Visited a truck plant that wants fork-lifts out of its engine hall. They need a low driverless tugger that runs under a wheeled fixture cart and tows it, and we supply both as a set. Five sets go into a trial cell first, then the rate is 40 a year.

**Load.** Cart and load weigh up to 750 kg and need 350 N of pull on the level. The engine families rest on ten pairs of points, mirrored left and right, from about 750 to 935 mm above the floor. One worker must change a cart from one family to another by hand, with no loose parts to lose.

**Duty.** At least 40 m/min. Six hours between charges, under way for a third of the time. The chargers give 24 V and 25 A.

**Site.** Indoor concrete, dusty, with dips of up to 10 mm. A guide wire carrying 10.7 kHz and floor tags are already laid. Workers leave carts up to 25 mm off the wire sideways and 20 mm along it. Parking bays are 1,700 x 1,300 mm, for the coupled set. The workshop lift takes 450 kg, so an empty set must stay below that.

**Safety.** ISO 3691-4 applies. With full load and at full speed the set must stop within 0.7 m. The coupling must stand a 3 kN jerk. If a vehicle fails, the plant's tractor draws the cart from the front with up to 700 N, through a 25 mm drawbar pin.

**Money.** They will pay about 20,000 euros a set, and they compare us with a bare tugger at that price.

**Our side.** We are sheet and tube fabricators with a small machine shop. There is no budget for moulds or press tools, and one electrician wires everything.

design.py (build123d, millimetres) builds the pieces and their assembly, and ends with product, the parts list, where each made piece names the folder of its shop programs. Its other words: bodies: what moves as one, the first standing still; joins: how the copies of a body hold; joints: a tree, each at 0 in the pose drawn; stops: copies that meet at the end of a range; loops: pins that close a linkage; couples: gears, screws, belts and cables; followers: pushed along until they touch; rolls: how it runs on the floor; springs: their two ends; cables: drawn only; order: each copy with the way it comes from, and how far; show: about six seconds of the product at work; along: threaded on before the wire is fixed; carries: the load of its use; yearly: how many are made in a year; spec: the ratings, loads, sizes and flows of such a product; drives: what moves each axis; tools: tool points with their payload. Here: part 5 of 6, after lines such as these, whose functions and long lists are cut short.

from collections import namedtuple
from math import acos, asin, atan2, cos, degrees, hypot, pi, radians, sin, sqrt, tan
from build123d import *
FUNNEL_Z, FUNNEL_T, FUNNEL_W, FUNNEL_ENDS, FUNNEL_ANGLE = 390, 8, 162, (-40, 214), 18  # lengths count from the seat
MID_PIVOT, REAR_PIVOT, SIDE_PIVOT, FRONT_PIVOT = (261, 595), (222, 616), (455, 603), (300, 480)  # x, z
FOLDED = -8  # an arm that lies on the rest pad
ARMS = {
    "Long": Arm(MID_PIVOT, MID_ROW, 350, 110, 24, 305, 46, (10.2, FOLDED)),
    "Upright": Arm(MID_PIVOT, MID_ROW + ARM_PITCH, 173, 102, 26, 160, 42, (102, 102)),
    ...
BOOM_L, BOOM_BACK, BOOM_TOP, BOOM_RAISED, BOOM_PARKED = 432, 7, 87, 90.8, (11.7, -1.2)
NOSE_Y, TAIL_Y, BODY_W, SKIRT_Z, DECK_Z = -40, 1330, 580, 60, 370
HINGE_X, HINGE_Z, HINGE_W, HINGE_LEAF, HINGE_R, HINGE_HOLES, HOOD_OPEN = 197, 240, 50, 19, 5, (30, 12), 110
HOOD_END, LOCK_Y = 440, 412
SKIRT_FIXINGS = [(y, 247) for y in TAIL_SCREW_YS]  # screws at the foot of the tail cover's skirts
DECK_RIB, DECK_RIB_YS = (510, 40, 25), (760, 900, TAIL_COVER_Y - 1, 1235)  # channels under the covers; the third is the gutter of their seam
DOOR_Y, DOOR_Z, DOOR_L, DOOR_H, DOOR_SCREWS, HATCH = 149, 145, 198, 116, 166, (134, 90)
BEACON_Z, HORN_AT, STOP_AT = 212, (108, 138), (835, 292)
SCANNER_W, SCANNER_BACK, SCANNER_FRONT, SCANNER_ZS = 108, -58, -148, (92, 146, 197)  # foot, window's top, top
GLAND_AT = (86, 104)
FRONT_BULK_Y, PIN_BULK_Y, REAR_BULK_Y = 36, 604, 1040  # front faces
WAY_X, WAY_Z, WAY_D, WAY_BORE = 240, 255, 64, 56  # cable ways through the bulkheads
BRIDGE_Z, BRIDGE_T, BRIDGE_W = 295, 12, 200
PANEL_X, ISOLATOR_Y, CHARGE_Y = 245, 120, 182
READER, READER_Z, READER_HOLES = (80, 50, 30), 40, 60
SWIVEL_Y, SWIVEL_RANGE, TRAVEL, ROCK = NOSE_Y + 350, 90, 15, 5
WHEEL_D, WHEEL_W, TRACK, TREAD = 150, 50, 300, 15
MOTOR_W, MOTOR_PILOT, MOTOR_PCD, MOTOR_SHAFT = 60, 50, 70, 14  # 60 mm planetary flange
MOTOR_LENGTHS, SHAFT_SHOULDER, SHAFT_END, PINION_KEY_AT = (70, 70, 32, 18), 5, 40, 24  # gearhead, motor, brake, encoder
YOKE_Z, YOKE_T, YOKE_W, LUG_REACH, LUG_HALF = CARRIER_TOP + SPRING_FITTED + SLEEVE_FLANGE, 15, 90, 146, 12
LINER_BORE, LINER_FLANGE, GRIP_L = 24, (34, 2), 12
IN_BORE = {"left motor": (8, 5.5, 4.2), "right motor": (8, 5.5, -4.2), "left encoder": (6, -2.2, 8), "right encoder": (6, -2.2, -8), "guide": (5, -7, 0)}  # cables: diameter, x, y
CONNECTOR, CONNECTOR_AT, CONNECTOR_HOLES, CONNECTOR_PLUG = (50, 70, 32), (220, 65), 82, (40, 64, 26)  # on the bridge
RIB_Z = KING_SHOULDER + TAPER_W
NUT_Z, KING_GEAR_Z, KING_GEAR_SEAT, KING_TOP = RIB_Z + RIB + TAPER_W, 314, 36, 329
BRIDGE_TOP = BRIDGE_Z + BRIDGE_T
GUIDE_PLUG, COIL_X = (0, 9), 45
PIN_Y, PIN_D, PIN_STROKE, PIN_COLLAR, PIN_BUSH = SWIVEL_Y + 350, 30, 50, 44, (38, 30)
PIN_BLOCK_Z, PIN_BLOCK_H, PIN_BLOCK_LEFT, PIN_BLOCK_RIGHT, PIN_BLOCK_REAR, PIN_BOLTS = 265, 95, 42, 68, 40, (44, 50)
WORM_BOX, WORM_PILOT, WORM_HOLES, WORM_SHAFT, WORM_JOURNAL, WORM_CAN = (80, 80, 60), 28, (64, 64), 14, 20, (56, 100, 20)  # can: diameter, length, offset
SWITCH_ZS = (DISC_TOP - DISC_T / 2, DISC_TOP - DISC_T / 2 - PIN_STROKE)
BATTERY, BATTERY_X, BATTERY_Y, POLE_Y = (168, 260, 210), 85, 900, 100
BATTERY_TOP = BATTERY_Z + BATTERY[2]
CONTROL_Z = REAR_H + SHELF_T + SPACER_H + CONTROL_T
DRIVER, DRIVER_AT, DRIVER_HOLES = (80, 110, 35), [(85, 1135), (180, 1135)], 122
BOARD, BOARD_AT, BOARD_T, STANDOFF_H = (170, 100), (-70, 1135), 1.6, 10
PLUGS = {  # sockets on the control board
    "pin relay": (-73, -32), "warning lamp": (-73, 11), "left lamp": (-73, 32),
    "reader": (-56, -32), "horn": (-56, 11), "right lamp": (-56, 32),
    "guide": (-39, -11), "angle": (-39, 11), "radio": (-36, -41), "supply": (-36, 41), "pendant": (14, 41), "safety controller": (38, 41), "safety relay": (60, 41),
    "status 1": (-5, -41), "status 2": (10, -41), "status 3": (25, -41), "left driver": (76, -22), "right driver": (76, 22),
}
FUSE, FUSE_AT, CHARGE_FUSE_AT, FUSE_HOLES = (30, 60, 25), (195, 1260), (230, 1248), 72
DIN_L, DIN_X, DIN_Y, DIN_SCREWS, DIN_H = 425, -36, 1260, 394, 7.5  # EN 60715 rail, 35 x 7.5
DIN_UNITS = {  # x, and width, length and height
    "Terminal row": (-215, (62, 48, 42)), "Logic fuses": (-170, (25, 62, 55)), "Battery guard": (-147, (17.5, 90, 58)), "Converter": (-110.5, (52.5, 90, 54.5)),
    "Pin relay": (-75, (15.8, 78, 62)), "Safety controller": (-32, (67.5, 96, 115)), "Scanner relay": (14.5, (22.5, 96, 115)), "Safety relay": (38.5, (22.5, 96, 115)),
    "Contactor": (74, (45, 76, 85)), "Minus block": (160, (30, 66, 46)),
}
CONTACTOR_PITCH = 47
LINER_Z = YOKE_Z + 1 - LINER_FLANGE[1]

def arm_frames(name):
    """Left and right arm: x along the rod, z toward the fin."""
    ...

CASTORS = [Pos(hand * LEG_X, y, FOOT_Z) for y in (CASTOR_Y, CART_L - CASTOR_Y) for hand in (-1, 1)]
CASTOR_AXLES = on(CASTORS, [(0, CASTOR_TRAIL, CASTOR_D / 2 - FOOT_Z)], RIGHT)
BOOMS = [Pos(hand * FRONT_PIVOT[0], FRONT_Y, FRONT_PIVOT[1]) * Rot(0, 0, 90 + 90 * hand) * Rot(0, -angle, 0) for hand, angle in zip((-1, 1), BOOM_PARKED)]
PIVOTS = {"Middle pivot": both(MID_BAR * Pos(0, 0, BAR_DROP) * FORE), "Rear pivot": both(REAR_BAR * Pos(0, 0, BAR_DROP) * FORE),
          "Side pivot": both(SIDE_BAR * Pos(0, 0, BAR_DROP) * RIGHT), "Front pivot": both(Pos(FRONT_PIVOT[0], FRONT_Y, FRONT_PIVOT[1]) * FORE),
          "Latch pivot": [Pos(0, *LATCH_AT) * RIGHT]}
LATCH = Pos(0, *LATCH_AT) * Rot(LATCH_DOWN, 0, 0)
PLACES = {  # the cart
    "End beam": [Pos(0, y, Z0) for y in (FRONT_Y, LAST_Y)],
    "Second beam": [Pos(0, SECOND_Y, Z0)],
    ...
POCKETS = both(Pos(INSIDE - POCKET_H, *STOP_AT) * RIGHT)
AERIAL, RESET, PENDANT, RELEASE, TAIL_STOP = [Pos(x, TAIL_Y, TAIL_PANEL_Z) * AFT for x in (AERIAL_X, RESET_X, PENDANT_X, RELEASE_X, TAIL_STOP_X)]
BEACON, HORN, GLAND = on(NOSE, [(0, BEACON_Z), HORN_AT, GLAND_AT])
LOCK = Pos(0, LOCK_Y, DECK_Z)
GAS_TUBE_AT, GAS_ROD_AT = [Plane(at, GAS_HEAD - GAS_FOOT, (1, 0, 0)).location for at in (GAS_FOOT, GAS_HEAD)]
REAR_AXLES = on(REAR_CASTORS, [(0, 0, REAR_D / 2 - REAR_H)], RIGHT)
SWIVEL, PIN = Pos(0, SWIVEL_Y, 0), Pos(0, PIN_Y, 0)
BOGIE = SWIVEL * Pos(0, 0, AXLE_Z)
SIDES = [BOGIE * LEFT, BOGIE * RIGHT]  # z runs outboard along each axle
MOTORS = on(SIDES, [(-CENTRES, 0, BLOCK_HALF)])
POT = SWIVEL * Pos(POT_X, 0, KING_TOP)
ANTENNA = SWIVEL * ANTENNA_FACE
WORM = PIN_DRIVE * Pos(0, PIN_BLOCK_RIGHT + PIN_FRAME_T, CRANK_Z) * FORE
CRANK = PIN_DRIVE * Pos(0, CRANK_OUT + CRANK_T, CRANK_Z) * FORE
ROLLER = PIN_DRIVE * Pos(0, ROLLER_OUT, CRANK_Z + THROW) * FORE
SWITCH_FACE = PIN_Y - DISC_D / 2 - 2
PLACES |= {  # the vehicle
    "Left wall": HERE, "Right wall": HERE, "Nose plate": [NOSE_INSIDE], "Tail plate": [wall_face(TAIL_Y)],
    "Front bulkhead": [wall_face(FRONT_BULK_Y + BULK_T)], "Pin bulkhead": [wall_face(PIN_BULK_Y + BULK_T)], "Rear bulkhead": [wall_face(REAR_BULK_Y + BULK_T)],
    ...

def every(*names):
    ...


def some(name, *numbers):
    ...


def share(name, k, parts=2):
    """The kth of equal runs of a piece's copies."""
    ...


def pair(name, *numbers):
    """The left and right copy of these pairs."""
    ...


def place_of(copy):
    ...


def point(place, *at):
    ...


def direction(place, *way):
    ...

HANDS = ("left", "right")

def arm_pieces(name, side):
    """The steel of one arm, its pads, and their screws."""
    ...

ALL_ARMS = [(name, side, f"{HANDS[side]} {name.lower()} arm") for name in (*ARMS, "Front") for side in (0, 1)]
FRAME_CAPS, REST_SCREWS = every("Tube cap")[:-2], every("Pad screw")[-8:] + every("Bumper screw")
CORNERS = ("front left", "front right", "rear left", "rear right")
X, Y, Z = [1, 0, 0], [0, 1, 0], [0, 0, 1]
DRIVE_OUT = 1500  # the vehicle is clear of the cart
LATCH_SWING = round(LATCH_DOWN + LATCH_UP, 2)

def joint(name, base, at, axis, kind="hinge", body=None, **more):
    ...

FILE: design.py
def arm_travel(name, side):
    """From where an arm lies folded to where it stands raised, measured from where it is parked."""
    raised, parked = (BOOM_RAISED, BOOM_PARKED) if name == "Front" else (ARMS[name].raised, ARMS[name].parked)
    folded = parked if parked[0] != raised else (FOLDED, FOLDED)
    return [round(folded[side] - parked[side], 2), round(raised - parked[side], 2)]


def arm_joint(name, side, body):
    frame = (BOOMS if name == "Front" else arm_frames(name))[side]
    # a left arm that lies on its mate could fold lower with that one raised; its range ends where it lies
    under = side == 1 and name in ("Long", "Middle", "Low", "Steep", "Front")
    after = {"after": {body.replace("right", "left"): arm_travel(name, 0)[1]}} if under else {}
    return joint(body, "cart", point(frame), direction(frame, 0, -1, 0), range=arm_travel(name, side), holds_by="hand", **after)


JOINTS = [
    # the swivel has no motor: the two wheels steer it by running at different speeds
    joint("swivel", "chassis", point(SWIVEL, 0, 0, RIB_Z), Z, range=[-SWIVEL_RANGE, SWIVEL_RANGE]),
    joint("angle sensor", "chassis", point(POT), Z),
    # suspension and rocker follow the floor: a wheel drops below its level only where the floor dips
    joint("suspension", "swivel", point(SWIVEL, 0, 0, YOKE_Z), Z, "slide", "carrier", range=[-TRAVEL, TRAVEL]),
    joint("rocker", "carrier", point(BOGIE), Y, body="bogie", range=[-ROCK, ROCK]),
    *[joint(f"{hand} wheel", "bogie", point(SIDES[k], 0, 0, TRACK / 2), X) for k, hand in enumerate(HANDS)],
    *[joint(f"{hand} pinion", "bogie", point(MOTORS[k]), X) for k, hand in enumerate(HANDS)],
    *[joint(f"{hand} rear wheel", "chassis", point(REAR_AXLES[k]), X) for k, hand in enumerate(HANDS)],
    joint("crank", "chassis", point(CRANK), X),
    joint("roller", "crank", point(ROLLER), X),
    joint("pin", "chassis", point(PIN, 0, 0, PIN_BLOCK_Z), Z, "slide", range=[-PIN_STROKE, 0]),
    # the cart stands on four free castors and only the pin draws it. It yaws 3.3 degrees each way until its legs lie on the rub rails, which then turn it with the vehicle
    joint("hitch", "chassis", point(PIN, 0, 0, FUNNEL_Z), Y, "slide", "cart", range=[-DRIVE_OUT, DRIVE_OUT], comes_out=True, after={"crank": 180}),
    joint("latch", "cart", point(LATCH), [-1, 0, 0], range=[0, LATCH_SWING]),
    joint("lock", "hood", point(LOCK), Z, range=[0, 90]),
    joint("hood", "chassis", [0, NOSE_Y - HINGE_R, HINGE_Z], X, range=[0, HOOD_OPEN], holds_by="hand", after={"crank": 180, "hitch": DRIVE_OUT, "lock": 90}),
    joint("gas tube", "chassis", point(GAS_TUBE_AT), X),
    joint("gas rod", "gas tube", point(GAS_ROD_AT), direction(GAS_TUBE_AT, *X), "slide"),
    *[joint(f"{corner} fork", "cart", point(CASTORS[k]), Z) for k, corner in enumerate(CORNERS)],
    *[joint(f"{corner} castor", f"{corner} fork", point(CASTOR_AXLES[k]), X) for k, corner in enumerate(CORNERS)],
    *[arm_joint(*arm) for arm in ALL_ARMS],
]


def arm_stops(name, side, body):
    steel = arm_pieces(name, side)[0]
    if name == "Front":
        between = [steel[0], pair("Boom fork", 2)[side]]
    else:
        between = [steel[2], pair({MID_PIVOT: "Middle", REAR_PIVOT: "Rear", SIDE_PIVOT: "Side"}[ARMS[name].pivot] + " hinge bar")[side]]
    return {"joint": body, "at": arm_travel(name, side)[1], "between": between}


STOP_LIST = [
    {"joint": "swivel", "at": SWIVEL_RANGE, "between": ["Yoke-1", "Swivel buffer-1"]}, {"joint": "swivel", "at": -SWIVEL_RANGE, "between": ["Yoke-1", "Swivel buffer-2"]},
    {"joint": "suspension", "at": TRAVEL, "between": ["Guide post-1", "Guide sleeve-1"]}, {"joint": "suspension", "at": -TRAVEL, "between": ["Post washer-1", "Guide sleeve-1"]},
    {"joint": "rocker", "at": ROCK, "between": ["Axle housing-1", "Rocker buffer-1"]}, {"joint": "rocker", "at": -ROCK, "between": ["Axle housing-1", "Rocker buffer-2"]},
    {"joint": "pin", "at": 0, "between": ["Tow pin-1", "Pin housing-1"]},
    {"joint": "latch", "at": 0, "between": ["Latch-1", "Funnel plate-1"]}, {"joint": "latch", "at": LATCH_SWING, "between": ["Latch-1", "Socket bar-1"]},
    {"joint": "hood", "at": 0, "between": ["Hood-1", "Cross bar-1"]},
    {"joint": "hood", "at": HOOD_OPEN, "between": ["Hood leaf-1", "Fixed leaf-1"]},  # the two ropes come taut here too and take the load
    *[arm_stops(*arm) for arm in ALL_ARMS],
]


# ---------------------------------------------------------------- joins; all welds are MIG fillets
def join(how, these, *those):
    """Joins a row of copies to each of the other rows, copy by copy. A single copy stands for a whole row."""
    return [[a, row if isinstance(row, str) else row[k % len(row)], how] for row in those for k, a in enumerate(these)]


def weld(these, *those):
    return join("weld", these, *those)


def arm_welds(name, side):
    steel = arm_pieces(name, side)[0]
    if name == "Front":
        return weld(steel[1:], steel[0])
    hub, tube, web, *heads = steel
    return weld([hub, web, heads[-1]], tube) + weld([web], hub) + (weld([tube, heads[1]], heads[0]) if name == "Twin" else [])


FRONT_BEAM, LAST_BEAM, SECOND_BEAM, LOWER, UPPER = "End beam-1", "End beam-2", "Second beam-1", pair("Lower rail"), pair("Upper rail")
MID_LOW, REAR_LOW, MID_HIGH, REAR_HIGH = [pair("Outrigger", k) for k in (1, 2, 3, 4)]
WALLS = ["Left wall-1", "Right wall-1"]
JOINS = [
    *weld(pair("Side rail"), FRONT_BEAM, SECOND_BEAM, MID_LOW), *weld(pair("Inner rail"), SECOND_BEAM, MID_LOW), *weld(pair("Short rail"), MID_LOW, pair("Fourth beam")),
    *weld(LOWER, SECOND_BEAM, LAST_BEAM, MID_LOW, REAR_LOW, pair("Fourth beam"), pair("Stub beam"), *every("Rung", "Socket bar")),
    *weld(UPPER, LOWER, FRONT_BEAM, LAST_BEAM, MID_HIGH, REAR_HIGH), *weld(MID_HIGH + REAR_HIGH, MID_LOW + REAR_LOW),
    *weld(pair("Tie", 1), FRONT_BEAM, SECOND_BEAM), *weld(pair("Tie", 2), MID_LOW, pair("Fourth beam")), *weld(pair("Tie", 3, 4, 5), REAR_LOW, LAST_BEAM),
    *weld(pair("Corner brace"), MID_LOW, pair("Short rail")), *weld(pair("Rear brace"), pair("Stub beam"), REAR_LOW),
    *weld(pair("Leg", 1), FRONT_BEAM), *weld(pair("Leg", 2), pair("Side rail")), *weld(pair("Leg", 3), SECOND_BEAM), *weld(pair("Leg", 4), LAST_BEAM), *weld(pair("Leg", 5, 6), REAR_LOW),
    *weld(pair("Leg", 1, 2, 3) + pair("Tie", 6) + pair("Foot tube", 1), pair("Foot plate", 1)),
    *weld(pair("Leg", 4, 5, 6) + pair("Tie", 7) + pair("Foot tube", 2) + pair("Locating cup"), pair("Foot plate", 2)),
    *weld(pair("Tie", 6, 7), pair("Leg", 1, 4)), *weld(pair("Foot tube", 1, 2), pair("Leg", 2, 5), pair("Leg", 3, 6)),
    *weld(FRAME_CAPS, [FRONT_BEAM] * 2 + [LAST_BEAM] * 2 + every("Outrigger") + UPPER * 2 + pair("Short rail") + pair("Front post")),
    *weld(every("Tow eye", "Front post", "Front lug", "Bumper plate"), FRONT_BEAM), *weld(every("Boom fork"), pair("Front post")),
    *weld(pair("Side post"), SECOND_BEAM, pair("Side hinge bar")), *weld(pair("Short post") + pair("Middle strut"), MID_HIGH, pair("Middle hinge bar")),
    *weld(pair("Middle post"), pair("Fourth beam"), pair("Middle hinge bar")), *weld(every("Stake"), "Middle hinge bar-2"),
    *weld(pair("Rear post", 1) + pair("Rear strut"), pair("Stub beam"), pair("Rear hinge bar")), *weld(pair("Rear post", 2), LAST_BEAM, pair("Rear hinge bar")),
    *weld(every("Hinge lug"), pair("Middle hinge bar") * 4 + pair("Rear hinge bar") * 5 + pair("Side hinge bar") * 2),
    *weld(every("Funnel bar"), "Funnel plate-1"), *weld(every("Latch"), "Latch hub-1"),
    *[seam for name, side, _ in ALL_ARMS for seam in arm_welds(name, side)],
    *weld(WALLS, *every("Nose plate", "Tail plate", "Front bulkhead", "Pin bulkhead", "Rear bulkhead", "Bridge", "Cross bar", "Floor", "Shelf")),
    *weld(every("Pin bulkhead", "Rear bulkhead", "Battery tray"), "Floor-1"), *weld(every("Rear bulkhead", "Tail plate"), "Shelf-1"),
    *weld(every("Stop tab", "Bridge lug"), "Bridge-1"), *weld(every("Carrier cheek"), "Carrier-1"), *weld(every("Service panel"), WALLS[1]), *weld(every("Hood cheek", "Stay lug", "Hood lug"), "Hood-1"),
    *weld(every("Deck rib"), ["Deck lid-1"] * 3 + ["Tail cover-1"]),
    *weld(every("Bulkhead rib"), "Pin bulkhead-1", "Cross bar-2"), *weld(["Cross bar-2"], "Pin bulkhead-1"), *weld(every("Stop pocket"), WALLS, every("Pocket floor")),
    *join("press", every("Rocker bush"), "Axle housing-1"), *join("press", every("Wheel bearing inner"), some("Axle", 1, 1, 2, 2)),
    *join("press", every("Guide sleeve"), "Yoke-1"), *join("press", every("Guide bush"), every("Guide sleeve")),
    *join("press", every("Swivel bearing cup"), "Swivel housing-1"), *join("press", every("Swivel gear", "Sensor pinion"), every("Kingpin", "Potentiometer shaft")),
    *join("press", every("Pin bush", "Wiper"), "Pin housing-1"), *join("press", every("Kingpin liner", "Cable grip"), every("Kingpin", "Kingpin liner")),
    *join("press", every("Lower seal", "Upper seal", "Gear seal"), every("Swivel housing", "Dust cap", "Gear case")),
    # threadlocker on the screws that turn, or that carry the drive and the tow
    *join("glue", every("Wheel bolt", "Pinion screw", "Post bolt", "Post screw"), every("Axle", "Motor shaft", "Guide post", "Guide post")),
    *join("glue", every("Roller inner", "Crank screw"), every("Crank", "Worm shaft")), *join("glue", every("Disc screw"), "Tow pin-1"), *join("glue", every("Kingpin screw"), "Kingpin-1"),
    *join("glue", every("Housing screw"), "Swivel housing-1"), *join("glue", every("Plate screw"), "Axle housing-1"), *join("glue", every("Pin housing screw"), "Pin housing-1"),
    *[seam for k in (0, 1) for seam in join("glue", share("Motor screw", k), share("Gearhead", k))], *join("glue", every("Socket bolt"), every("Funnel bar")),
    *join("glue", every("Gas spring screw", "Potentiometer"), every("Bridge lug", "Hood lug", "Dust cap")),
    # foam sticks on; circlips, grommets, contact blocks and rail units snap in
    *join("glue", every("Tray pad"), ["Battery tray-1"] * 6 + ["Battery-1"]), *join("glue", every("Seam seal"), "Deck rib-3"),
    *join("glue", every("Skirt spacer"), ["Left wall-1", "Right wall-1"] * len(SKIRT_FIXINGS)),
    *join("snap", every("Pivot circlip", "Rock circlip"), [pin for pin in every(*PIVOTS, "Rock pin") for _ in range(2)]),
    *join("snap", every("Stop contacts", "Isolator contacts"), every("Stop collar", "Isolator collar")),
    *join("snap", every("Grommet"), every("Pin bulkhead") * 2 + every("Rear bulkhead") * 2 + every("Front bulkhead")), *join("snap", every(*DIN_UNITS), "Mounting rail-1"),
]


# ---------------------------------------------------------------- order of assembly
ABOVE, BELOW, FRONT, BACK = (0, 0, 1), (0, 0, -1), (0, -1, 0), (0, 1, 0)
UP_AND_OUT = [[0, 0, 300]]


def put(copies, way=ABOVE, travel=60):
    """One step, from a direction of the product."""
    return [{"put": [copies] if isinstance(copies, str) else copies, "from": list(way), "travel": travel}]


def fit(copies, travel=60, way=ABOVE, before=None):
    """Steps that bring each copy in along a direction of its own: a screw, nut or cap along its axis. before: the way out from there."""
    steps = {}
    for copy in every(copies) if isinstance(copies, str) else copies:
        steps.setdefault(tuple(direction(place_of(copy), *way)), []).append(copy)
    if before:
        return [{"put": same, "path": [[travel * v for v in own], *before]} for own, same in steps.items()]
    return [step for own, same in steps.items() for step in put(same, own, travel)]


def group(name, *steps):
    return [{"group": name, "steps": sum(steps, [])}]


def bought_unit(copies, way=ABOVE, travel=60):
    """The parts of one bought unit go in together, along a direction of the first."""
    return put(copies, direction(place_of(copies[0]), *way), travel)


def arm_order(name, side, body):
    steel, pads, screws = arm_pieces(name, side)
    frame = (BOOMS if name == "Front" else arm_frames(name))[side]
    along, up, down = [direction(frame, *way) for way in (X, Z, BELOW)]
    if name == "Front":
        welding = put(steel[0]) + put(steel[1:3], down) + fit(steel[3:4]) + put(steel[4], along)
    else:
        welding = put(steel[0]) + put(steel[1], along) + put(steel[2], up) + sum([put(c, down) for c in steel[3:-1]], []) + fit(steel[-1:])
    return group(body, welding, put(pads, direction(frame, *Y)), fit(screws, 14))


def drive_order(k):
    mine = lambda name: share(name, k)
    outboard, rings = direction(SIDES[k], *Z), list(zip(mine("Wheel bearing inner"), mine("Wheel bearing outer")))
    axle, motor = f"{HANDS[k]} axle", f"{HANDS[k]} motor"
    return [*group(axle, put(mine("Axle")), bought_unit(list(rings[0]), BELOW, 20), bought_unit(list(rings[1]), ABOVE, 120)), *put("@" + axle, outboard, 70),
            *group(motor, put(mine("Gearhead") + mine("Drive motor") + mine("Motor brake") + mine("Motor encoder") + mine("Motor shaft")), fit(mine("Motor plate")), fit(mine("Motor screw"), 22))]


def gearing_order(k):
    mine = lambda name: share(name, k)
    outboard, case = direction(SIDES[k], *Z), f"{HANDS[k]} gear case"
    return [*put(f"@{HANDS[k]} motor", outboard, 300), *fit(mine("Plate screw"), 30), *fit(mine("Axle spacer"), 110), *fit(mine("Pinion key") + mine("Axle key"), 8), *fit(mine("Pinion")), *fit(mine("Pinion washer")),
            *fit(mine("Pinion screw"), 20), *fit(mine("Axle gear"), 110),
            *group(case, put(mine("Gear case")), fit(mine("Gear seal"), 45)), *put("@" + case, outboard, 100), *fit(mine("Case screw"), 55),
            *put(mine("Drive wheel centre") + mine("Drive tyre"), outboard), *fit(mine("Wheel washer")), *fit(mine("Wheel bolt"), 30)]


def stop_order(k, travel):
    return bought_unit([f"Stop collar-{k}", f"Stop mushroom-{k}"], travel=30) + fit([f"Stop nut-{k}"], travel, before=UP_AND_OUT) + fit([f"Stop contacts-{k}"], travel, BELOW, UP_AND_OUT)


def panel_order(device, nut, travel=60):
    return fit(device, travel) + fit(nut, 40)


ORDER = [
    # the chassis is welded and coated
    *put("Floor-1"), *group("pin bulkhead", put("Pin bulkhead-1"), put(every("Bulkhead rib"), FRONT), put("Cross bar-2", FRONT)), *put("@pin bulkhead", FRONT),
    *put(every("Rear bulkhead"), BACK), *put("Battery tray-1"), *put("Shelf-1", BACK),
    *group("left wall", put(WALLS[0]), put("Stop pocket-1", X), put("Pocket floor-1", X)), *put("@left wall", (-1, 0, 0)),
    *group("right wall", put(WALLS[1]), put(["Service panel-1", "Stop pocket-2"], (-1, 0, 0)), put("Pocket floor-2", (-1, 0, 0))), *put("@right wall", X), *put("Tail plate-1", BACK),
    *group("bridge", put("Bridge-1"), put(every("Stop tab", "Bridge lug"), BELOW)), *put("@bridge", ABOVE, 170), *put("Cross bar-1"), *put("Front bulkhead-1", ABOVE, 260), *put("Nose plate-1", FRONT),
    *fit("Grommet", 12), *fit("Swivel buffer", 12), *fit("Rub rail"), *fit("Rail screw", 14),
    # nose, flanks and tail
    *fit("Marker lamp"), *fit("Lamp screw", 12), *panel_order("Warning lamp", "Warning lamp nut"), *panel_order("Cable gland", "Gland nut"),
    *group("scanner", put(every("Scanner housing", "Scanner optics")), put("Scanner mount-1", BACK), fit("Scanner screw", 20)), *put("@scanner", FRONT), *fit("Mount screw", 25), *fit("Mount nut", 12),
    *put("Scanner guard-1", FRONT, 130), *fit("Guard screw", 20),
    *stop_order(1, 40), *stop_order(2, 40),
    *bought_unit(every("Isolator collar", "Isolator knob")), *fit("Isolator nut", 15), *fit("Isolator contacts", 15, BELOW), *panel_order("Charge socket", "Charge socket nut", 80),
    *put("Traction weight-1", BACK, 30), *put("Traction weight-2", BACK, 30), *fit("Weight bolt", 65), *fit(pair("Weight nut"), 20), *fit("Horn"), *fit("Horn nut", 45),
    *[s for plate in every("Traction weight")[2:] for s in put(plate, BELOW, 100)], *fit("Tail weight bolt", 105), *fit(pair("Weight nut", 2), 20),
    # rear wheels and tow pin
    *[s for k in (1, 2) for s in put([f"Rear castor {part}-{k}" for part in ("bracket", "centre", "tyre")], BELOW, 100)], *fit("Rear castor bolt", 25), *[{"put": share("Rear castor nut", k), "path": [[0, 0, 100], [-60 * hand, 0, 0], *UP_AND_OUT]} for k, hand in enumerate((-1, 1))],
    *group("pin unit", put("Pin housing-1"), fit("Pin bush", 45), fit("Wiper"), put("Tow pin-1", BELOW, 160), put("Pin disc-1", BELOW), fit("Disc screw", 30),
           put("Lift spring-1", BELOW), put("Spring seat-1", BELOW),
           group("pin drive", put("Pin frame-1"), put(every("Worm gearbox", "Worm motor", "Worm shaft"), X, 30), fit("Worm screw", 18), fit("Crank key", 8), fit("Crank", 20), fit(["Pinion washer-3"], 10), fit("Crank screw", 20),
                 fit("Roller spacer", 10), bought_unit(every("Roller inner", "Roller outer"), travel=25)),
           put("@pin drive", X, 110), fit("Pin frame screw", 25), fit("Seat screw", 25)),
    *put("@pin unit", ABOVE, 300), *fit("Pin housing screw", 25), {"put": pair("Proximity nut", 2), "path": [[-100, 0, 0], *UP_AND_OUT]}, *fit("Proximity switch", 20, BELOW), *fit(pair("Proximity nut", 1), 45),
    *group("reader", put("Tag reader-1"), put("Reader bracket-1"), fit("Reader screw", 12)), *put("@reader", FRONT, 20), *fit("Reader bracket screw", 100, before=[[0, 0, -100]]),
    # the drive module is built on the bench and goes in from below
    *group("module", put("Axle housing-1"), fit("Rocker bush", 30),
           group("suspension", put("Carrier-1"), put(every("Carrier cheek"), BELOW), fit("Guide post"), fit("Post bolt", 25), fit("Rocker buffer", 12), fit("Suspension spring", 120),
                 group("yoke", put("Yoke-1"), put(every("Guide sleeve"), BELOW, 30), fit("Guide bush", 20),
                       put("Kingpin-1"), fit("Kingpin screw", 30), put("Kingpin liner-1", BELOW, 110), put("Cable grip-1", BELOW, 20)),
                 put("@yoke", ABOVE, 100), fit("Post washer", 10), fit("Post screw", 15)),
           put("@suspension", ABOVE, 70), put("Rock pin-1", FRONT, 110), fit("Rock circlip", 10), drive_order(0), gearing_order(0), drive_order(1), gearing_order(1),
           group("antenna", put("Antenna bracket-1"), fit(pair("Standoff"), 8), fit("Guide board"), fit(pair("Board screw"), 8), fit("Antenna case"), fit("Antenna case screw", 40)),
           put("@antenna", FRONT, 120), fit("Antenna bracket screw", 12),
           group("swivel housing", put("Swivel housing-1"), fit("Swivel bearing cup", 45), put("Swivel bearing cone-1", BELOW, 45), put("Lower seal-1", BELOW, 20), fit("Grease nipple", 10)),
           put("@swivel housing", ABOVE, 100), put("Swivel bearing cone-2"), fit("Shaft nut", 30), fit("Swivel gear", 20),
           group("dust cap", put("Dust cap-1"), put("Upper seal-1", ABOVE, 20), bought_unit(every("Potentiometer", "Potentiometer shaft"), travel=30), put("Sensor pinion-1", BELOW, 20)),
           put("@dust cap"), fit("Dust cap screw", 40)),
    *put("@module", BELOW, 300), *fit("Housing screw", 30), *put(every("Module socket", "Module plug")), *fit("Connector screw", 35),
    # controls and batteries
    *group("controls", put("Control plate-1"), put(every("Motor driver", "Radio", "Main fuse", "Charge fuse", "Mounting rail")), fit("Unit screw", 10), put(every(*DIN_UNITS), ABOVE, 20),
           fit(pair("Standoff", 2, 3, 4), 8), put("Control board-1"), fit(pair("Board screw", 2, 3, 4), 8)),
    *put(every("Plate spacer"), ABOVE, 220), *put("@controls", ABOVE, 200), *fit("Control plate screw", 35), *panel_order("Reset button", "Reset nut"), *panel_order("Aerial", "Aerial nut"),
    *panel_order("Pendant socket", "Pendant socket nut"), *fit("Release switch"), *fit("Release switch nut", 45, before=UP_AND_OUT), *stop_order(3, 40),
    *put(every("Tray pad")[:-1], ABOVE, 40), *put("Battery-1", ABOVE, 310), *put(every("Tray pad")[-1], X, 20), *put("Battery-2", ABOVE, 310),
    *put("Battery clamp-1", ABOVE, 100), *put(every("Tie rod"), ABOVE, 330), *fit("Tie nut", 20),
    # covers
    *group("deck", put("Deck lid-1"), put(every("Deck rib")[:3], BELOW), put("Seam seal-1", X, DECK_RIB[0] + 10), panel_order("Status lamp", "Status lamp nut", 25)), *put("@deck"),
    *fit("Skirt spacer", 10), *group("tail", put("Tail cover-1"), put("Deck rib-4", BELOW, 150)), *put("@tail", ABOVE, 150), *fit("Lid screw", 12), *fit("Skirt screw", 12),
    *put(every("Gas spring tube", "Gas spring rod"), FRONT, 350), *fit(["Gas spring screw-1"], 25),
    *group("hood", put("Hood-1"), put("Hood cheek-1", (-1, 0, 0)), put("Hood cheek-2", X), put(every("Stay lug", "Hood lug"), BELOW), put(every("Lock barrel")), fit("Lock nut", 20), put("Lock cam-1", BELOW, 25),
           *[put([f"Fixed leaf-{k}", f"Hood leaf-{k}"], FRONT) for k in (1, 2)], fit("Hood screw", 15), fit("Hood nut", 10)),
    *put("@hood", FRONT, 520), *fit("Hinge screw", 10), *fit(["Gas spring screw-2"], 25, before=[[0, -25, 0], [0, 0, -300]]), *fit("Door"), *fit("Thumb screw", 12),
    # the cart is welded, coated and fitted out, then hitched
    *group("cart", put(FRONT_BEAM), put(pair("Side rail") + pair("Tie", 1)), put(SECOND_BEAM), put(LOWER + pair("Inner rail")), put(every("Rung") + MID_LOW + REAR_LOW + [LAST_BEAM]),
           put(pair("Fourth beam") + pair("Stub beam") + pair("Tie", 3, 4, 5)), put(pair("Tie", 2) + pair("Short rail") + pair("Rear brace")), put(pair("Corner brace") + every("Socket bar")),
           put(UPPER), put(MID_HIGH + REAR_HIGH), put(every("Leg"), BELOW), put(every("Foot tube"), BELOW), put(pair("Tie", 6, 7), BELOW), put(every("Foot plate"), BELOW), fit("Locating cup"),
           put("Tow eye-1"), put("Tow eye-2", BELOW), put(every("Front post", "Side post", "Short post", "Middle post", "Rear post", "Middle strut", "Rear strut", "Bumper plate")),
           *[fit(caps, 10) for caps in (FRAME_CAPS[:8], FRAME_CAPS[8:])], put(every("Middle hinge bar", "Rear hinge bar", "Side hinge bar", "Front lug")), put(every("Hinge lug", "Stake")),
           fit("Boom fork", 10, (-1, 0, 0)), put(every("Bumper", "Middle rest pad", "Rear rest pad")), fit(REST_SCREWS, 14),
           group("socket", put("Funnel plate-1"), put(every("Funnel bar")), group("latch", put("Latch hub-1"), put("Latch-1", direction(LATCH, *FRONT))), put("@latch"),
                 put("Latch pivot-1", X, 170), fit(every("Pivot circlip")[-2:], 8)), put("@socket", BELOW, 80), fit("Socket bolt", 30),
           *[put([f"Castor {part}-{k}" for part in ("plate", "fork", "centre", "tyre")], BELOW) for k in (1, 2, 3, 4)],
           put(every("Castor nut")[::2], FRONT), put(every("Castor nut")[1::2], BACK),
           *[fit(share("Castor screw", k, 4), 100, before=[[150 * (-1, 1)[k % 2], 0, 0]]) for k in range(4)],
           *[arm_order(name, side, body) + put("@" + body, ABOVE, 200) for name, side, body in reversed(ALL_ARMS)], put(every("Wave washer"), ABOVE, 40),
           put(every("Front pivot", "Middle pivot"), FRONT, 240), put(every("Rear pivot"), BACK, 310), put("Side pivot-1", (-1, 0, 0), 100), put("Side pivot-2", X, 100), fit(every("Pivot circlip")[:-2], 8)),
    *put("@cart", ABOVE, 450),  # in use the vehicle drives under it
]


def lead(d, colour, *way):
    """A cable along straight runs, with bends of three diameters. A name in the way is the body that carries the points after it."""
    body, corners = "chassis", []
    for item in way:
        if isinstance(item, str):
            body = item
        else:
            corners.append((body, Vector(*item)))
    runs = [(b - a).normalized() for (_, a), (_, b) in zip(corners, corners[1:])]
    through = []
    for (body, at), before, after in zip(corners, runs[:1] + runs, runs + runs[-1:]):
        reach = 3.1 * d * tan(radians(before.get_angle(after)) / 2)
        ends = [(at - before * reach, before), (at + after * reach, after)] if reach > 0.1 else [(at, after)]
        through += [[body, [round(v, 1) for v in p], [round(v, 3) + 0 for v in heading]] for p, heading in ends]
    return {"d": d, "finish": f"{colour} rubber", "through": through}


def over(height, *points):
    """Up from the first point, along at this height above the others, and down to the last."""
    return [points[0], *[(*p[:2], height) for p in points], points[-1]]


def lane(hand, column, row):
    """x and z of a cable in the bundle along a wall; column 0 is inboard, row 0 lowest."""
    pitch, middle = (12, 1) if hand > 0 else (9.5, 1.5)
    return hand * (WAY_X + pitch * (column - middle)), WAY_Z + pitch * (row - middle)


def bundled(d, colour, own_lane, start, end, *onward):
    """Joins a bundle abreast of the last point of start, and leaves it abreast of end, from where it may go onward."""
    x, z = own_lane
    join_at = [(x, start[-1][1], z)] if start[-1][0] != x else []
    return lead(d, colour, *start, *join_at, (x, end[1], z), (*end[:2], z), end, *onward)


def rising(d, colour, own_lane, start, *end):
    """Rises to the bundle's height first."""
    return bundled(d, colour, own_lane, [*start, (*start[-1][:2], own_lane[1])], *end)


def along(own_lane, start, y):
    """Up from the last point of start, across to a bundle, and along it as far as y."""
    x, z = own_lane
    return [*start, (*start[-1][:2], z), (x, start[-1][1], z), (x, y, z)]


LOOP_Z, LOOP_PITCH, LOOP_TURN = BRIDGE_TOP + CONNECTOR[2] / 2, 12, (100, -120)
LOOPS = {"right encoder": -45, "right motor": -10, "left motor": 30, "left encoder": 65, "guide": 92}  # from the inside out: how far behind the kingpin each turns forward


def pole_x(name):
    return CONNECTOR_AT[0] + LOOP_PITCH * (2 - list(LOOPS).index(name))


def from_module(name, colour, start, drop):
    """Arches to the grip in the kingpin. Above the grip, 500 mm or more lie loose, up the liner and in an S on the bridge to the plug: 180 degrees a metre at full lock."""
    (d, x, y), k = IN_BORE[name], LOOP_PITCH * list(LOOPS).index(name)
    turn_x, turn_y, under = LOOP_TURN[0] + k, LOOP_TURN[1] + k, YOKE_Z - drop
    round_the_others = [(-35, 60, KING_TOP + 16)] * (name == "guide")
    loop = [(x, y, KING_TOP + 24), *round_the_others, (turn_x, LOOPS[name], KING_TOP + 6), (turn_x, turn_y, LOOP_Z), (pole_x(name), turn_y, LOOP_Z),
            (pole_x(name), CONNECTOR_AT[1] - CONNECTOR[0] / 2 - CONNECTOR_PLUG[0], LOOP_Z)]
    return lead(d, colour, *start, (*start[-1][:2], under), "swivel", *[point(SWIVEL, x, y, z) for z in (under, LINER_Z + GRIP_L)], "chassis", *[point(SWIVEL, *p) for p in loop])


BRAKE_POLES = {"brake plus": 188, "brake minus": 193}  # x; the brakes' cores leave the encoder cables in the socket, in its lower row


def from_socket(name, colour, own_lane, *end, by=()):
    """On from the module's socket, back to its bundle."""
    d, x, z = (3, BRAKE_POLES[name], LOOP_Z - 10) if name in BRAKE_POLES else (IN_BORE[name][0], pole_x(name), LOOP_Z)
    back = [(x, y, z) for y in (SWIVEL_Y + CONNECTOR_AT[1] + CONNECTOR[0] / 2, HOOD_END)]
    return bundled(d, colour, own_lane, [*back, *by, (own_lane[0], PIN_BULK_Y - 30, own_lane[1])], *end)


def across(height, x, y, end):
    """The end of a cable that has left its bundle: it rises at x and y, and crosses the tail at this height."""
    return over(height, (x, y), end)[1:]


def plug(name):
    return BOARD_AT[0] + PLUGS[name][0], BOARD_AT[1] + PLUGS[name][1], CONTROL_Z + STANDOFF_H + BOARD_T


def terminal(name, end, x=0):
    """A screw terminal of a rail unit, at its front (-1) or rear (1) end."""
    at, (_, length, height) = DIN_UNITS[name]
    return at + x, DIN_Y + end * (length / 2 - 7), CONTROL_Z + DIN_H + height - 12


def top_terminal(name, y, x=0):
    at, (_, _, height) = DIN_UNITS[name]
    return at + x, DIN_Y + y, CONTROL_Z + DIN_H + height


def controller(x, y):
    return top_terminal("Safety controller", y, x)


def behind_rail(height, start, end):
    """Between two rear terminals, along the tail plate."""
    return over(height, start, (start[0], BEHIND), (end[0], BEHIND), end)


def on_top(at, size, x, y):
    """A terminal of a driver, the radio or the fuse holder."""
    return at[0] + x, at[1] + y, CONTROL_Z + size[2]


def driver(k, x, y):
    return on_top(DRIVER_AT[k], DRIVER, x, y)


def pole(hand, end):
    return hand * BATTERY_X, BATTERY_Y + end * POLE_Y, BATTERY_TOP + 8


POWER_SOCKETS = [point(m, 0, MOTOR_W / 2 + 10, 20 - sum(MOTOR_LENGTHS[:2])) for m in MOTORS]
SIGNAL_SOCKETS = [point(m, 0, 32, MOTOR_LENGTHS[3] / 2 - sum(MOTOR_LENGTHS)) for m in MOTORS]
GUIDE_SOCKET = point(ANTENNA, *GUIDE_PLUG, STANDOFF_H + BOARD_T + 2.5)
SCANNER_SOCKET, SWITCH_BACK = (SCANNER_W / 2, SCANNER_BACK - 20, SCANNER_ZS[2] - 22), SWITCH_FACE - 50
PIN_MOTOR_END = point(WORM, -WORM_CAN[2] - WORM_CAN[0] / 2, -WORM_BOX[1] / 2 - WORM_CAN[1] + 20, -WORM_BOX[2] / 2)
AISLE, BEHIND = DIN_Y - 58, DIN_Y + 58  # runs before and behind the rail
LEVELS = [CONTROL_Z + h for h in (49, 70, 83, 99, 117, 130, 142, 153)]  # heights at which wires cross in the tail
FEED, LEAVE_Y = lane(1, 2, 1), REAR_BULK_Y + 32
CHARGE_IN = on_top(CHARGE_FUSE_AT, FUSE, WAY_X - CHARGE_FUSE_AT[0], -22)

# Supply rails
#   battery 24 V, 30 A peak of each driver: two 12 V 70 Ah in series, 50 A fuse, isolator, contactors K1 and K2, both drivers; 10 mm2, 6 mm2 to a driver
#   charging 24 V 25 A: socket, its own 40 A fuse, the main fuse's load side and the minus block; 6 mm2
#   logic 24 V 2.5 A: after the isolator, 5 A fuse, battery guard, converter, terminal row; feeds scanner, safety controller, both safety relays, contactor coils and control board, 42 W; 1.5 mm2.
#     The board measures the battery and calls for charge at 23.5 V; at 22 V the guard cuts the logic, and with it the contactors and the brakes' feed
#   brakes 24 V 0.6 A: after the isolator and before K1, 2 A fuse, a contact of the safety relay, a contact of the scanner relay, the module's socket, both coils, minus block.
#     The drivers have no part in it, so that the coasting motors can't keep the coils alive
#   brake release, for pushing: the key switch feeds the coils past both relays. Turned left it takes the 2 A fuse; turned right, two poles of the pendant socket,
#     which take a spare battery on a lead with its own 2 A fuse and reach nothing else. Either way its NC contacts open the stop circuit
#   5 V 0.5 A: regulator on the control board; feeds its controller, the guide board and the potentiometer
#   0 V: the minus block has a black lead from the battery, each driver, the charging socket, converter, battery guard, pin relay, brakes, pendant socket and the logic's terminal row
# Loads and inputs
#   drive motors, 10.5 A each: their driver, three phases in an 8 mm cable through the module's plug and the kingpin
#   brakes, 0.3 A, and encoders: a 6 mm cable to each motor, the same way. From the socket on, the encoders go to the safety controller, which loops them on to their drivers
#   pin motor, 2.5 A, 8 A stalled: after K2, 10 A fuse, pin relay, which the control board works, and back to the minus block; at rest the relay shorts the motor to stop it
#   potentiometer, both tracks, and both proximity switches: inputs of the safety controller, which passes one track (12 bits, 0.1 degrees a count) and the switches' states to the board
#   guide board: input of the control board. Lamps and horn: its low-side outputs, a cable each
#   drivers: a serial bus of their own; radio, tag reader and the pendant for driving by hand: the board's second bus, which it polls
#   three stop buttons, the charging socket's interlock contact and the release key, in series, and the reset button: safety relay. It latches, drops K1 and K2,
#     watches their mirror contacts, breaks the brakes' feed and tells the safety controller and the board
#   the scanner's two outputs: safety controller, which drops the scanner relay and watches its NC contact. That relay breaks the brakes' feed and both safe torque off
#     channels of each driver; 2 s after the field clears the vehicle goes on. The warning field slows the vehicle beforehand, through the board
#   the scanner relay drops too on overspeed, if the tracks or the encoders are implausible, if both pin switches are on, and at a station, when the board asks for neither creep nor travel
#   the pendant's stop button and three-position enabling switch, two channels each: safety controller, which wants both closed while a link in the pendant's plug is seen, and allows backing only then
# Fields. The board only asks for creep or travel. The safety controller alone sets the scanner's two pairs of opposite inputs, and holds the measured speed to that field's limit
#   narrow, 660 wide, which passes between the cart's castors: creep with the swivel within 10 degrees; 0.3 m/s with the pin down, else 0.1 m/s and 300 mm at most, as backward
#   wide, 1400 by 900 ahead of the cart: travel with the swivel within 10 degrees and the pin at one end; 0.8 m/s
#   left and right curve, out to 1000 from the centre line on the inner side and back to the cart's front legs: the swivel beyond 10 degrees; 0.3 m/s
#   with both pin switches off, on the way or under the funnel plate, the pin counts as not down: the vehicle creeps on until it snaps into the window
CABLES = [
    # battery circuit
    lead(7, "black", *over(LEVELS[5], pole(-1, -1), pole(1, -1))),
    lead(7, "red", *over(LEVELS[5], pole(1, 1), on_top(FUSE_AT, FUSE, 0, 22))),
    lead(7, "black", *over(LEVELS[5], pole(-1, 1), top_terminal("Minus block", -14, -8))),
    rising(7, "red", lane(1, 2, 0), [(PANEL_X - 39, ISOLATOR_Y - 12, DOOR_Z + 22)], on_top(FUSE_AT, FUSE, 6, -22)),
    lead(7, "red", (PANEL_X - 45, ISOLATOR_Y + 12, DOOR_Z + 22), (PANEL_X - 45, ISOLATOR_Y + 12, FEED[1]), (FEED[0], ISOLATOR_Y + 12, FEED[1]), (FEED[0], AISLE - 100, FEED[1]),
         (FEED[0], AISLE - 40, LEVELS[4]), *over(LEVELS[4], (FEED[0], AISLE), terminal("Contactor", -1, 10))[1:]),
    lead(7, "red", *over(LEVELS[4], terminal("Contactor", 1, -10), terminal("Contactor", 1, CONTACTOR_PITCH + 10))),

    *[lead(5, "red", *over(LEVELS[3], terminal("Contactor", -1, CONTACTOR_PITCH + 20 * k - 10), driver(k, -15, 47))) for k in (0, 1)],
    *[lead(5, "black", *over(LEVELS[2], terminal("Minus block", -1, 10 * k), driver(k, 15, 47))) for k in (0, 1)],
    lead(6, "red", *along(lane(1, 1, 0), [(x, CHARGE_Y + 5, DOOR_Z) for x in (PANEL_X - 35, PANEL_X - 57)], CHARGE_IN[1]), CHARGE_IN),
    rising(6, "black", lane(1, 1, 1), [(x, CHARGE_Y - 5, DOOR_Z) for x in (PANEL_X - 35, PANEL_X - 57)], top_terminal("Minus block", 4, 8)),
    lead(6, "red", *over(LEVELS[0], on_top(CHARGE_FUSE_AT, FUSE, -5, 22), on_top(FUSE_AT, FUSE, -6, -8))),
    lead(4, "yellow", *along(lane(1, 2, 2), [(x, CHARGE_Y, DOOR_Z - 7) for x in (PANEL_X - 35, PANEL_X - 50)], LEAVE_Y),
         *over(LEVELS[6], (FEED[0], LEAVE_Y), top_terminal("Safety relay", 7, 7))[1:]),
    # drive module: motors, brakes with encoders, guide board
    *[from_module(f"{hand} motor", "orange", ["bogie", POWER_SOCKETS[k]], 44) for k, hand in enumerate(HANDS)],
    *[from_module(f"{hand} encoder", "green", ["bogie", SIGNAL_SOCKETS[k]], 28) for k, hand in enumerate(HANDS)],
    from_module("guide", "grey", ["carrier", GUIDE_SOCKET], 56),
    from_socket("left motor", "orange", lane(1, 0, 2), driver(0, 15, -49)), from_socket("right motor", "orange", lane(1, 1, 2), driver(1, 5, -39)),
    from_socket("left encoder", "green", lane(1, 0, 1), *across(LEVELS[6], 100, 1115, controller(21, -28))),
    from_socket("right encoder", "green", lane(1, 0, 0), *across(LEVELS[6], 80, 1115, controller(14, -28))),
    lead(5, "green", *over(LEVELS[6], controller(0, -28), driver(0, -25, -10))),
    lead(5, "green", *over(LEVELS[6], controller(21, 7), driver(1, -25, 10))),
    from_socket("guide", "grey", lane(-1, 1, 2), plug("guide"), by=[(-90, HOOD_END + 30, LOOP_Z)]),
    bundled(4, "grey", lane(-1, 2, 2), [point(POT, -11, 0, 10), point(POT, -110, 0, 10), point(POT, -110, BRIDGE_W / 2 + 20, 10), (lane(-1, 2, 2)[0], PIN_BULK_Y - 90, lane(-1, 2, 2)[1])],
            *across(LEVELS[7], -160, 1150, controller(-14, -14))),
    lead(4, "grey", *over(LEVELS[6], controller(-7, -28), plug("angle"))),
    # nose
    rising(6, "yellow", lane(-1, 3, 2), [SCANNER_SOCKET, (GLAND_AT[0], *SCANNER_SOCKET[1:]), (GLAND_AT[0], SCANNER_SOCKET[1], GLAND_AT[1]), point(GLAND, 0, 0, -52)],
           *across(LEVELS[6], -180, 1155, controller(-28, -28))),
    *[rising(4, "grey", lane(-1, 3, k), [point(lamp), point(lamp, 0, 0, -20)], plug(f"{HANDS[k]} lamp")) for k, lamp in enumerate(PLACES["Marker lamp"])],
    rising(4, "grey", lane(-1, 2, 0), [point(BEACON, 0, 8, -29)], plug("warning lamp")),
    rising(4, "grey", lane(-1, 2, 1), [point(HORN, 0, 11, -38)], plug("horn")),
    # tow pin and tag reader
    bundled(4, "black", lane(-1, 1, 0), [(0, SWITCH_BACK - y, SWITCH_ZS[0]) for y in (0, 20)], *across(LEVELS[7], -200, 1115, controller(-14, -28))),
    rising(4, "black", lane(-1, 1, 1), [(0, SWITCH_BACK - y, SWITCH_ZS[1]) for y in (0, 32)], *across(LEVELS[6], -160, 1140, controller(-7, -14))),
    lead(5, "grey", *along(lane(-1, 0, 0), [PIN_MOTOR_END, (PIN_MOTOR_END[0], PIN_MOTOR_END[1] + 30, PIN_MOTOR_END[2])], LEAVE_Y),
         *over(LEVELS[5], (-90, LEAVE_Y, lane(-1, 0, 0)[1]), terminal("Pin relay", -1, 4))),
    lead(3, "red", *over(LEVELS[3], terminal("Contactor", 1, CONTACTOR_PITCH - 10), (90, BEHIND), (-140, BEHIND), terminal("Logic fuses", 1, 8))),
    lead(3, "red", *over(LEVELS[2], top_terminal("Logic fuses", -10, 8), top_terminal("Pin relay", 0))),
    lead(3, "grey", *over(LEVELS[4], top_terminal("Pin relay", -20), plug("pin relay"))),
    lead(5, "violet", *along(lane(-1, 0, 1), [point(PLACES["Tag reader"][0], x, 0, READER[2] + z) for x, z in ((0, 14), (0, 70), (-60, 70))], LEAVE_Y),
         *over(lane(-1, 0, 1)[1], (plug("reader")[0], LEAVE_Y), plug("reader"))[1:]),
    # logic supply
    lead(3, "red", *over(LEVELS[3], terminal("Contactor", -1, -10), (50, AISLE), (-150, AISLE), terminal("Logic fuses", -1))),
    lead(3, "red", *over(LEVELS[1], terminal("Logic fuses", 1), terminal("Battery guard", 1, -4))),
    lead(3, "red", *over(LEVELS[2], top_terminal("Battery guard", 24), terminal("Converter", 1, -8))),
    lead(3, "red", *over(LEVELS[2], top_terminal("Battery guard", -4), top_terminal("Terminal row", -4, 20))),
    # returns to the minus block
    lead(3, "black", *behind_rail(CONTROL_Z + 68, terminal("Minus block", 1, -11), terminal("Pin relay", 1))),
    lead(3, "black", *behind_rail(CONTROL_Z + 62, terminal("Minus block", 1, -4), terminal("Converter", 1, 8))),
    lead(3, "black", *behind_rail(CONTROL_Z + 80, terminal("Minus block", 1, 4), terminal("Battery guard", 1, 4))),
    lead(3, "black", *behind_rail(CONTROL_Z + 56, terminal("Minus block", 1, 11), terminal("Terminal row", 1, 20))),
    # logic rail
    lead(4, "blue", *over(LEVELS[1], terminal("Converter", -1), (-160, AISLE - 6), terminal("Terminal row", -1, 20))),
    lead(4, "blue", *over(LEVELS[2], terminal("Terminal row", -1, 10), plug("supply"))),
    lead(4, "blue", *over(LEVELS[7], top_terminal("Terminal row", 4, 20), controller(-14, 28))),
    lead(4, "blue", *over(LEVELS[5], terminal("Terminal row", 1, 0), terminal("Safety relay", 1, 7))),
    # stop circuit
    *[lead(5, "yellow", point(stop, 0, 0, -47), point(stop, 0, 0, -65), (hand * 160, STOP_AT[0], LEVELS[7]),
           *over(LEVELS[7], (hand * 112, STOP_AT[0]), (hand * 112, REAR_BULK_Y + 30), terminal("Safety relay", -1, 7 * hand))[1:])
      for hand, stop in zip((-1, 1), POCKETS)],
    lead(5, "yellow", point(TAIL_STOP, 0, 0, -47), *over(LEVELS[7], point(TAIL_STOP, 0, 0, -65), top_terminal("Safety relay", 0, 7))),
    lead(4, "grey", point(RESET, 0, 0, -40), *over(LEVELS[7], point(RESET, 0, 0, -64), top_terminal("Safety relay", 0, 0))),
    lead(3, "blue", *over(LEVELS[6], top_terminal("Safety relay", 28, 7), top_terminal("Contactor", 14))),
    lead(3, "blue", *over(LEVELS[7], top_terminal("Safety relay", -21, 7), top_terminal("Contactor", -14, CONTACTOR_PITCH))),
    lead(3, "grey", *over(LEVELS[5], terminal("Safety relay", -1), plug("safety relay"))),
    lead(3, "grey", *over(LEVELS[6], top_terminal("Safety relay", -7, -7), controller(28, 7))),
    lead(4, "yellow", *over(LEVELS[6], controller(21, 28), top_terminal("Scanner relay", 14, 0))),
    lead(4, "yellow", *over(LEVELS[6], terminal("Scanner relay", -1, -5), driver(0, -34, 44))),
    lead(4, "yellow", *over(LEVELS[6], terminal("Scanner relay", -1, 5), driver(1, -34, 0))),
    lead(5, "grey", *over(LEVELS[5], terminal("Safety controller", -1, 21), plug("safety controller"))),
    # brakes: fuse, safety relay, scanner relay, coils, minus block
    lead(3, "brown", *over(LEVELS[7], top_terminal("Logic fuses", -10, -8), top_terminal("Safety relay", -14, 0))),
    lead(3, "brown", *over(LEVELS[7], top_terminal("Safety relay", -14, 7), top_terminal("Scanner relay", -7, 7))),
    from_socket("brake plus", "brown", lane(1, -1, 1.25), *across(LEVELS[7], 100, 1072, top_terminal("Scanner relay", -28, 7))),
    from_socket("brake minus", "black", lane(1, -1, 0.75), *across(LEVELS[7], 190, 1066, top_terminal("Minus block", -14, 10))),
    # release key: from the fuse, from the spare battery's poles, to the coils' terminal and to the stop circuit
    lead(3, "red", point(RELEASE, 6, 0, -45), *over(LEVELS[6], point(RELEASE, 6, 0, -56), top_terminal("Logic fuses", 10, 0))),
    lead(3, "red", point(PENDANT, 0, -6, -35), *over(LEVELS[7], point(PENDANT, 0, -6, -74), point(RELEASE, 0, -6, -74)), point(RELEASE, 0, -6, -45)),
    lead(3, "brown", point(RELEASE, -6, 0, -45), *over(LEVELS[7], point(RELEASE, -6, 0, -86), top_terminal("Scanner relay", -28, 3))),
    lead(3, "yellow", point(RELEASE, 0, 6, -45), *over(LEVELS[7], point(RELEASE, 0, 6, -80), top_terminal("Safety relay", -7, 7))),
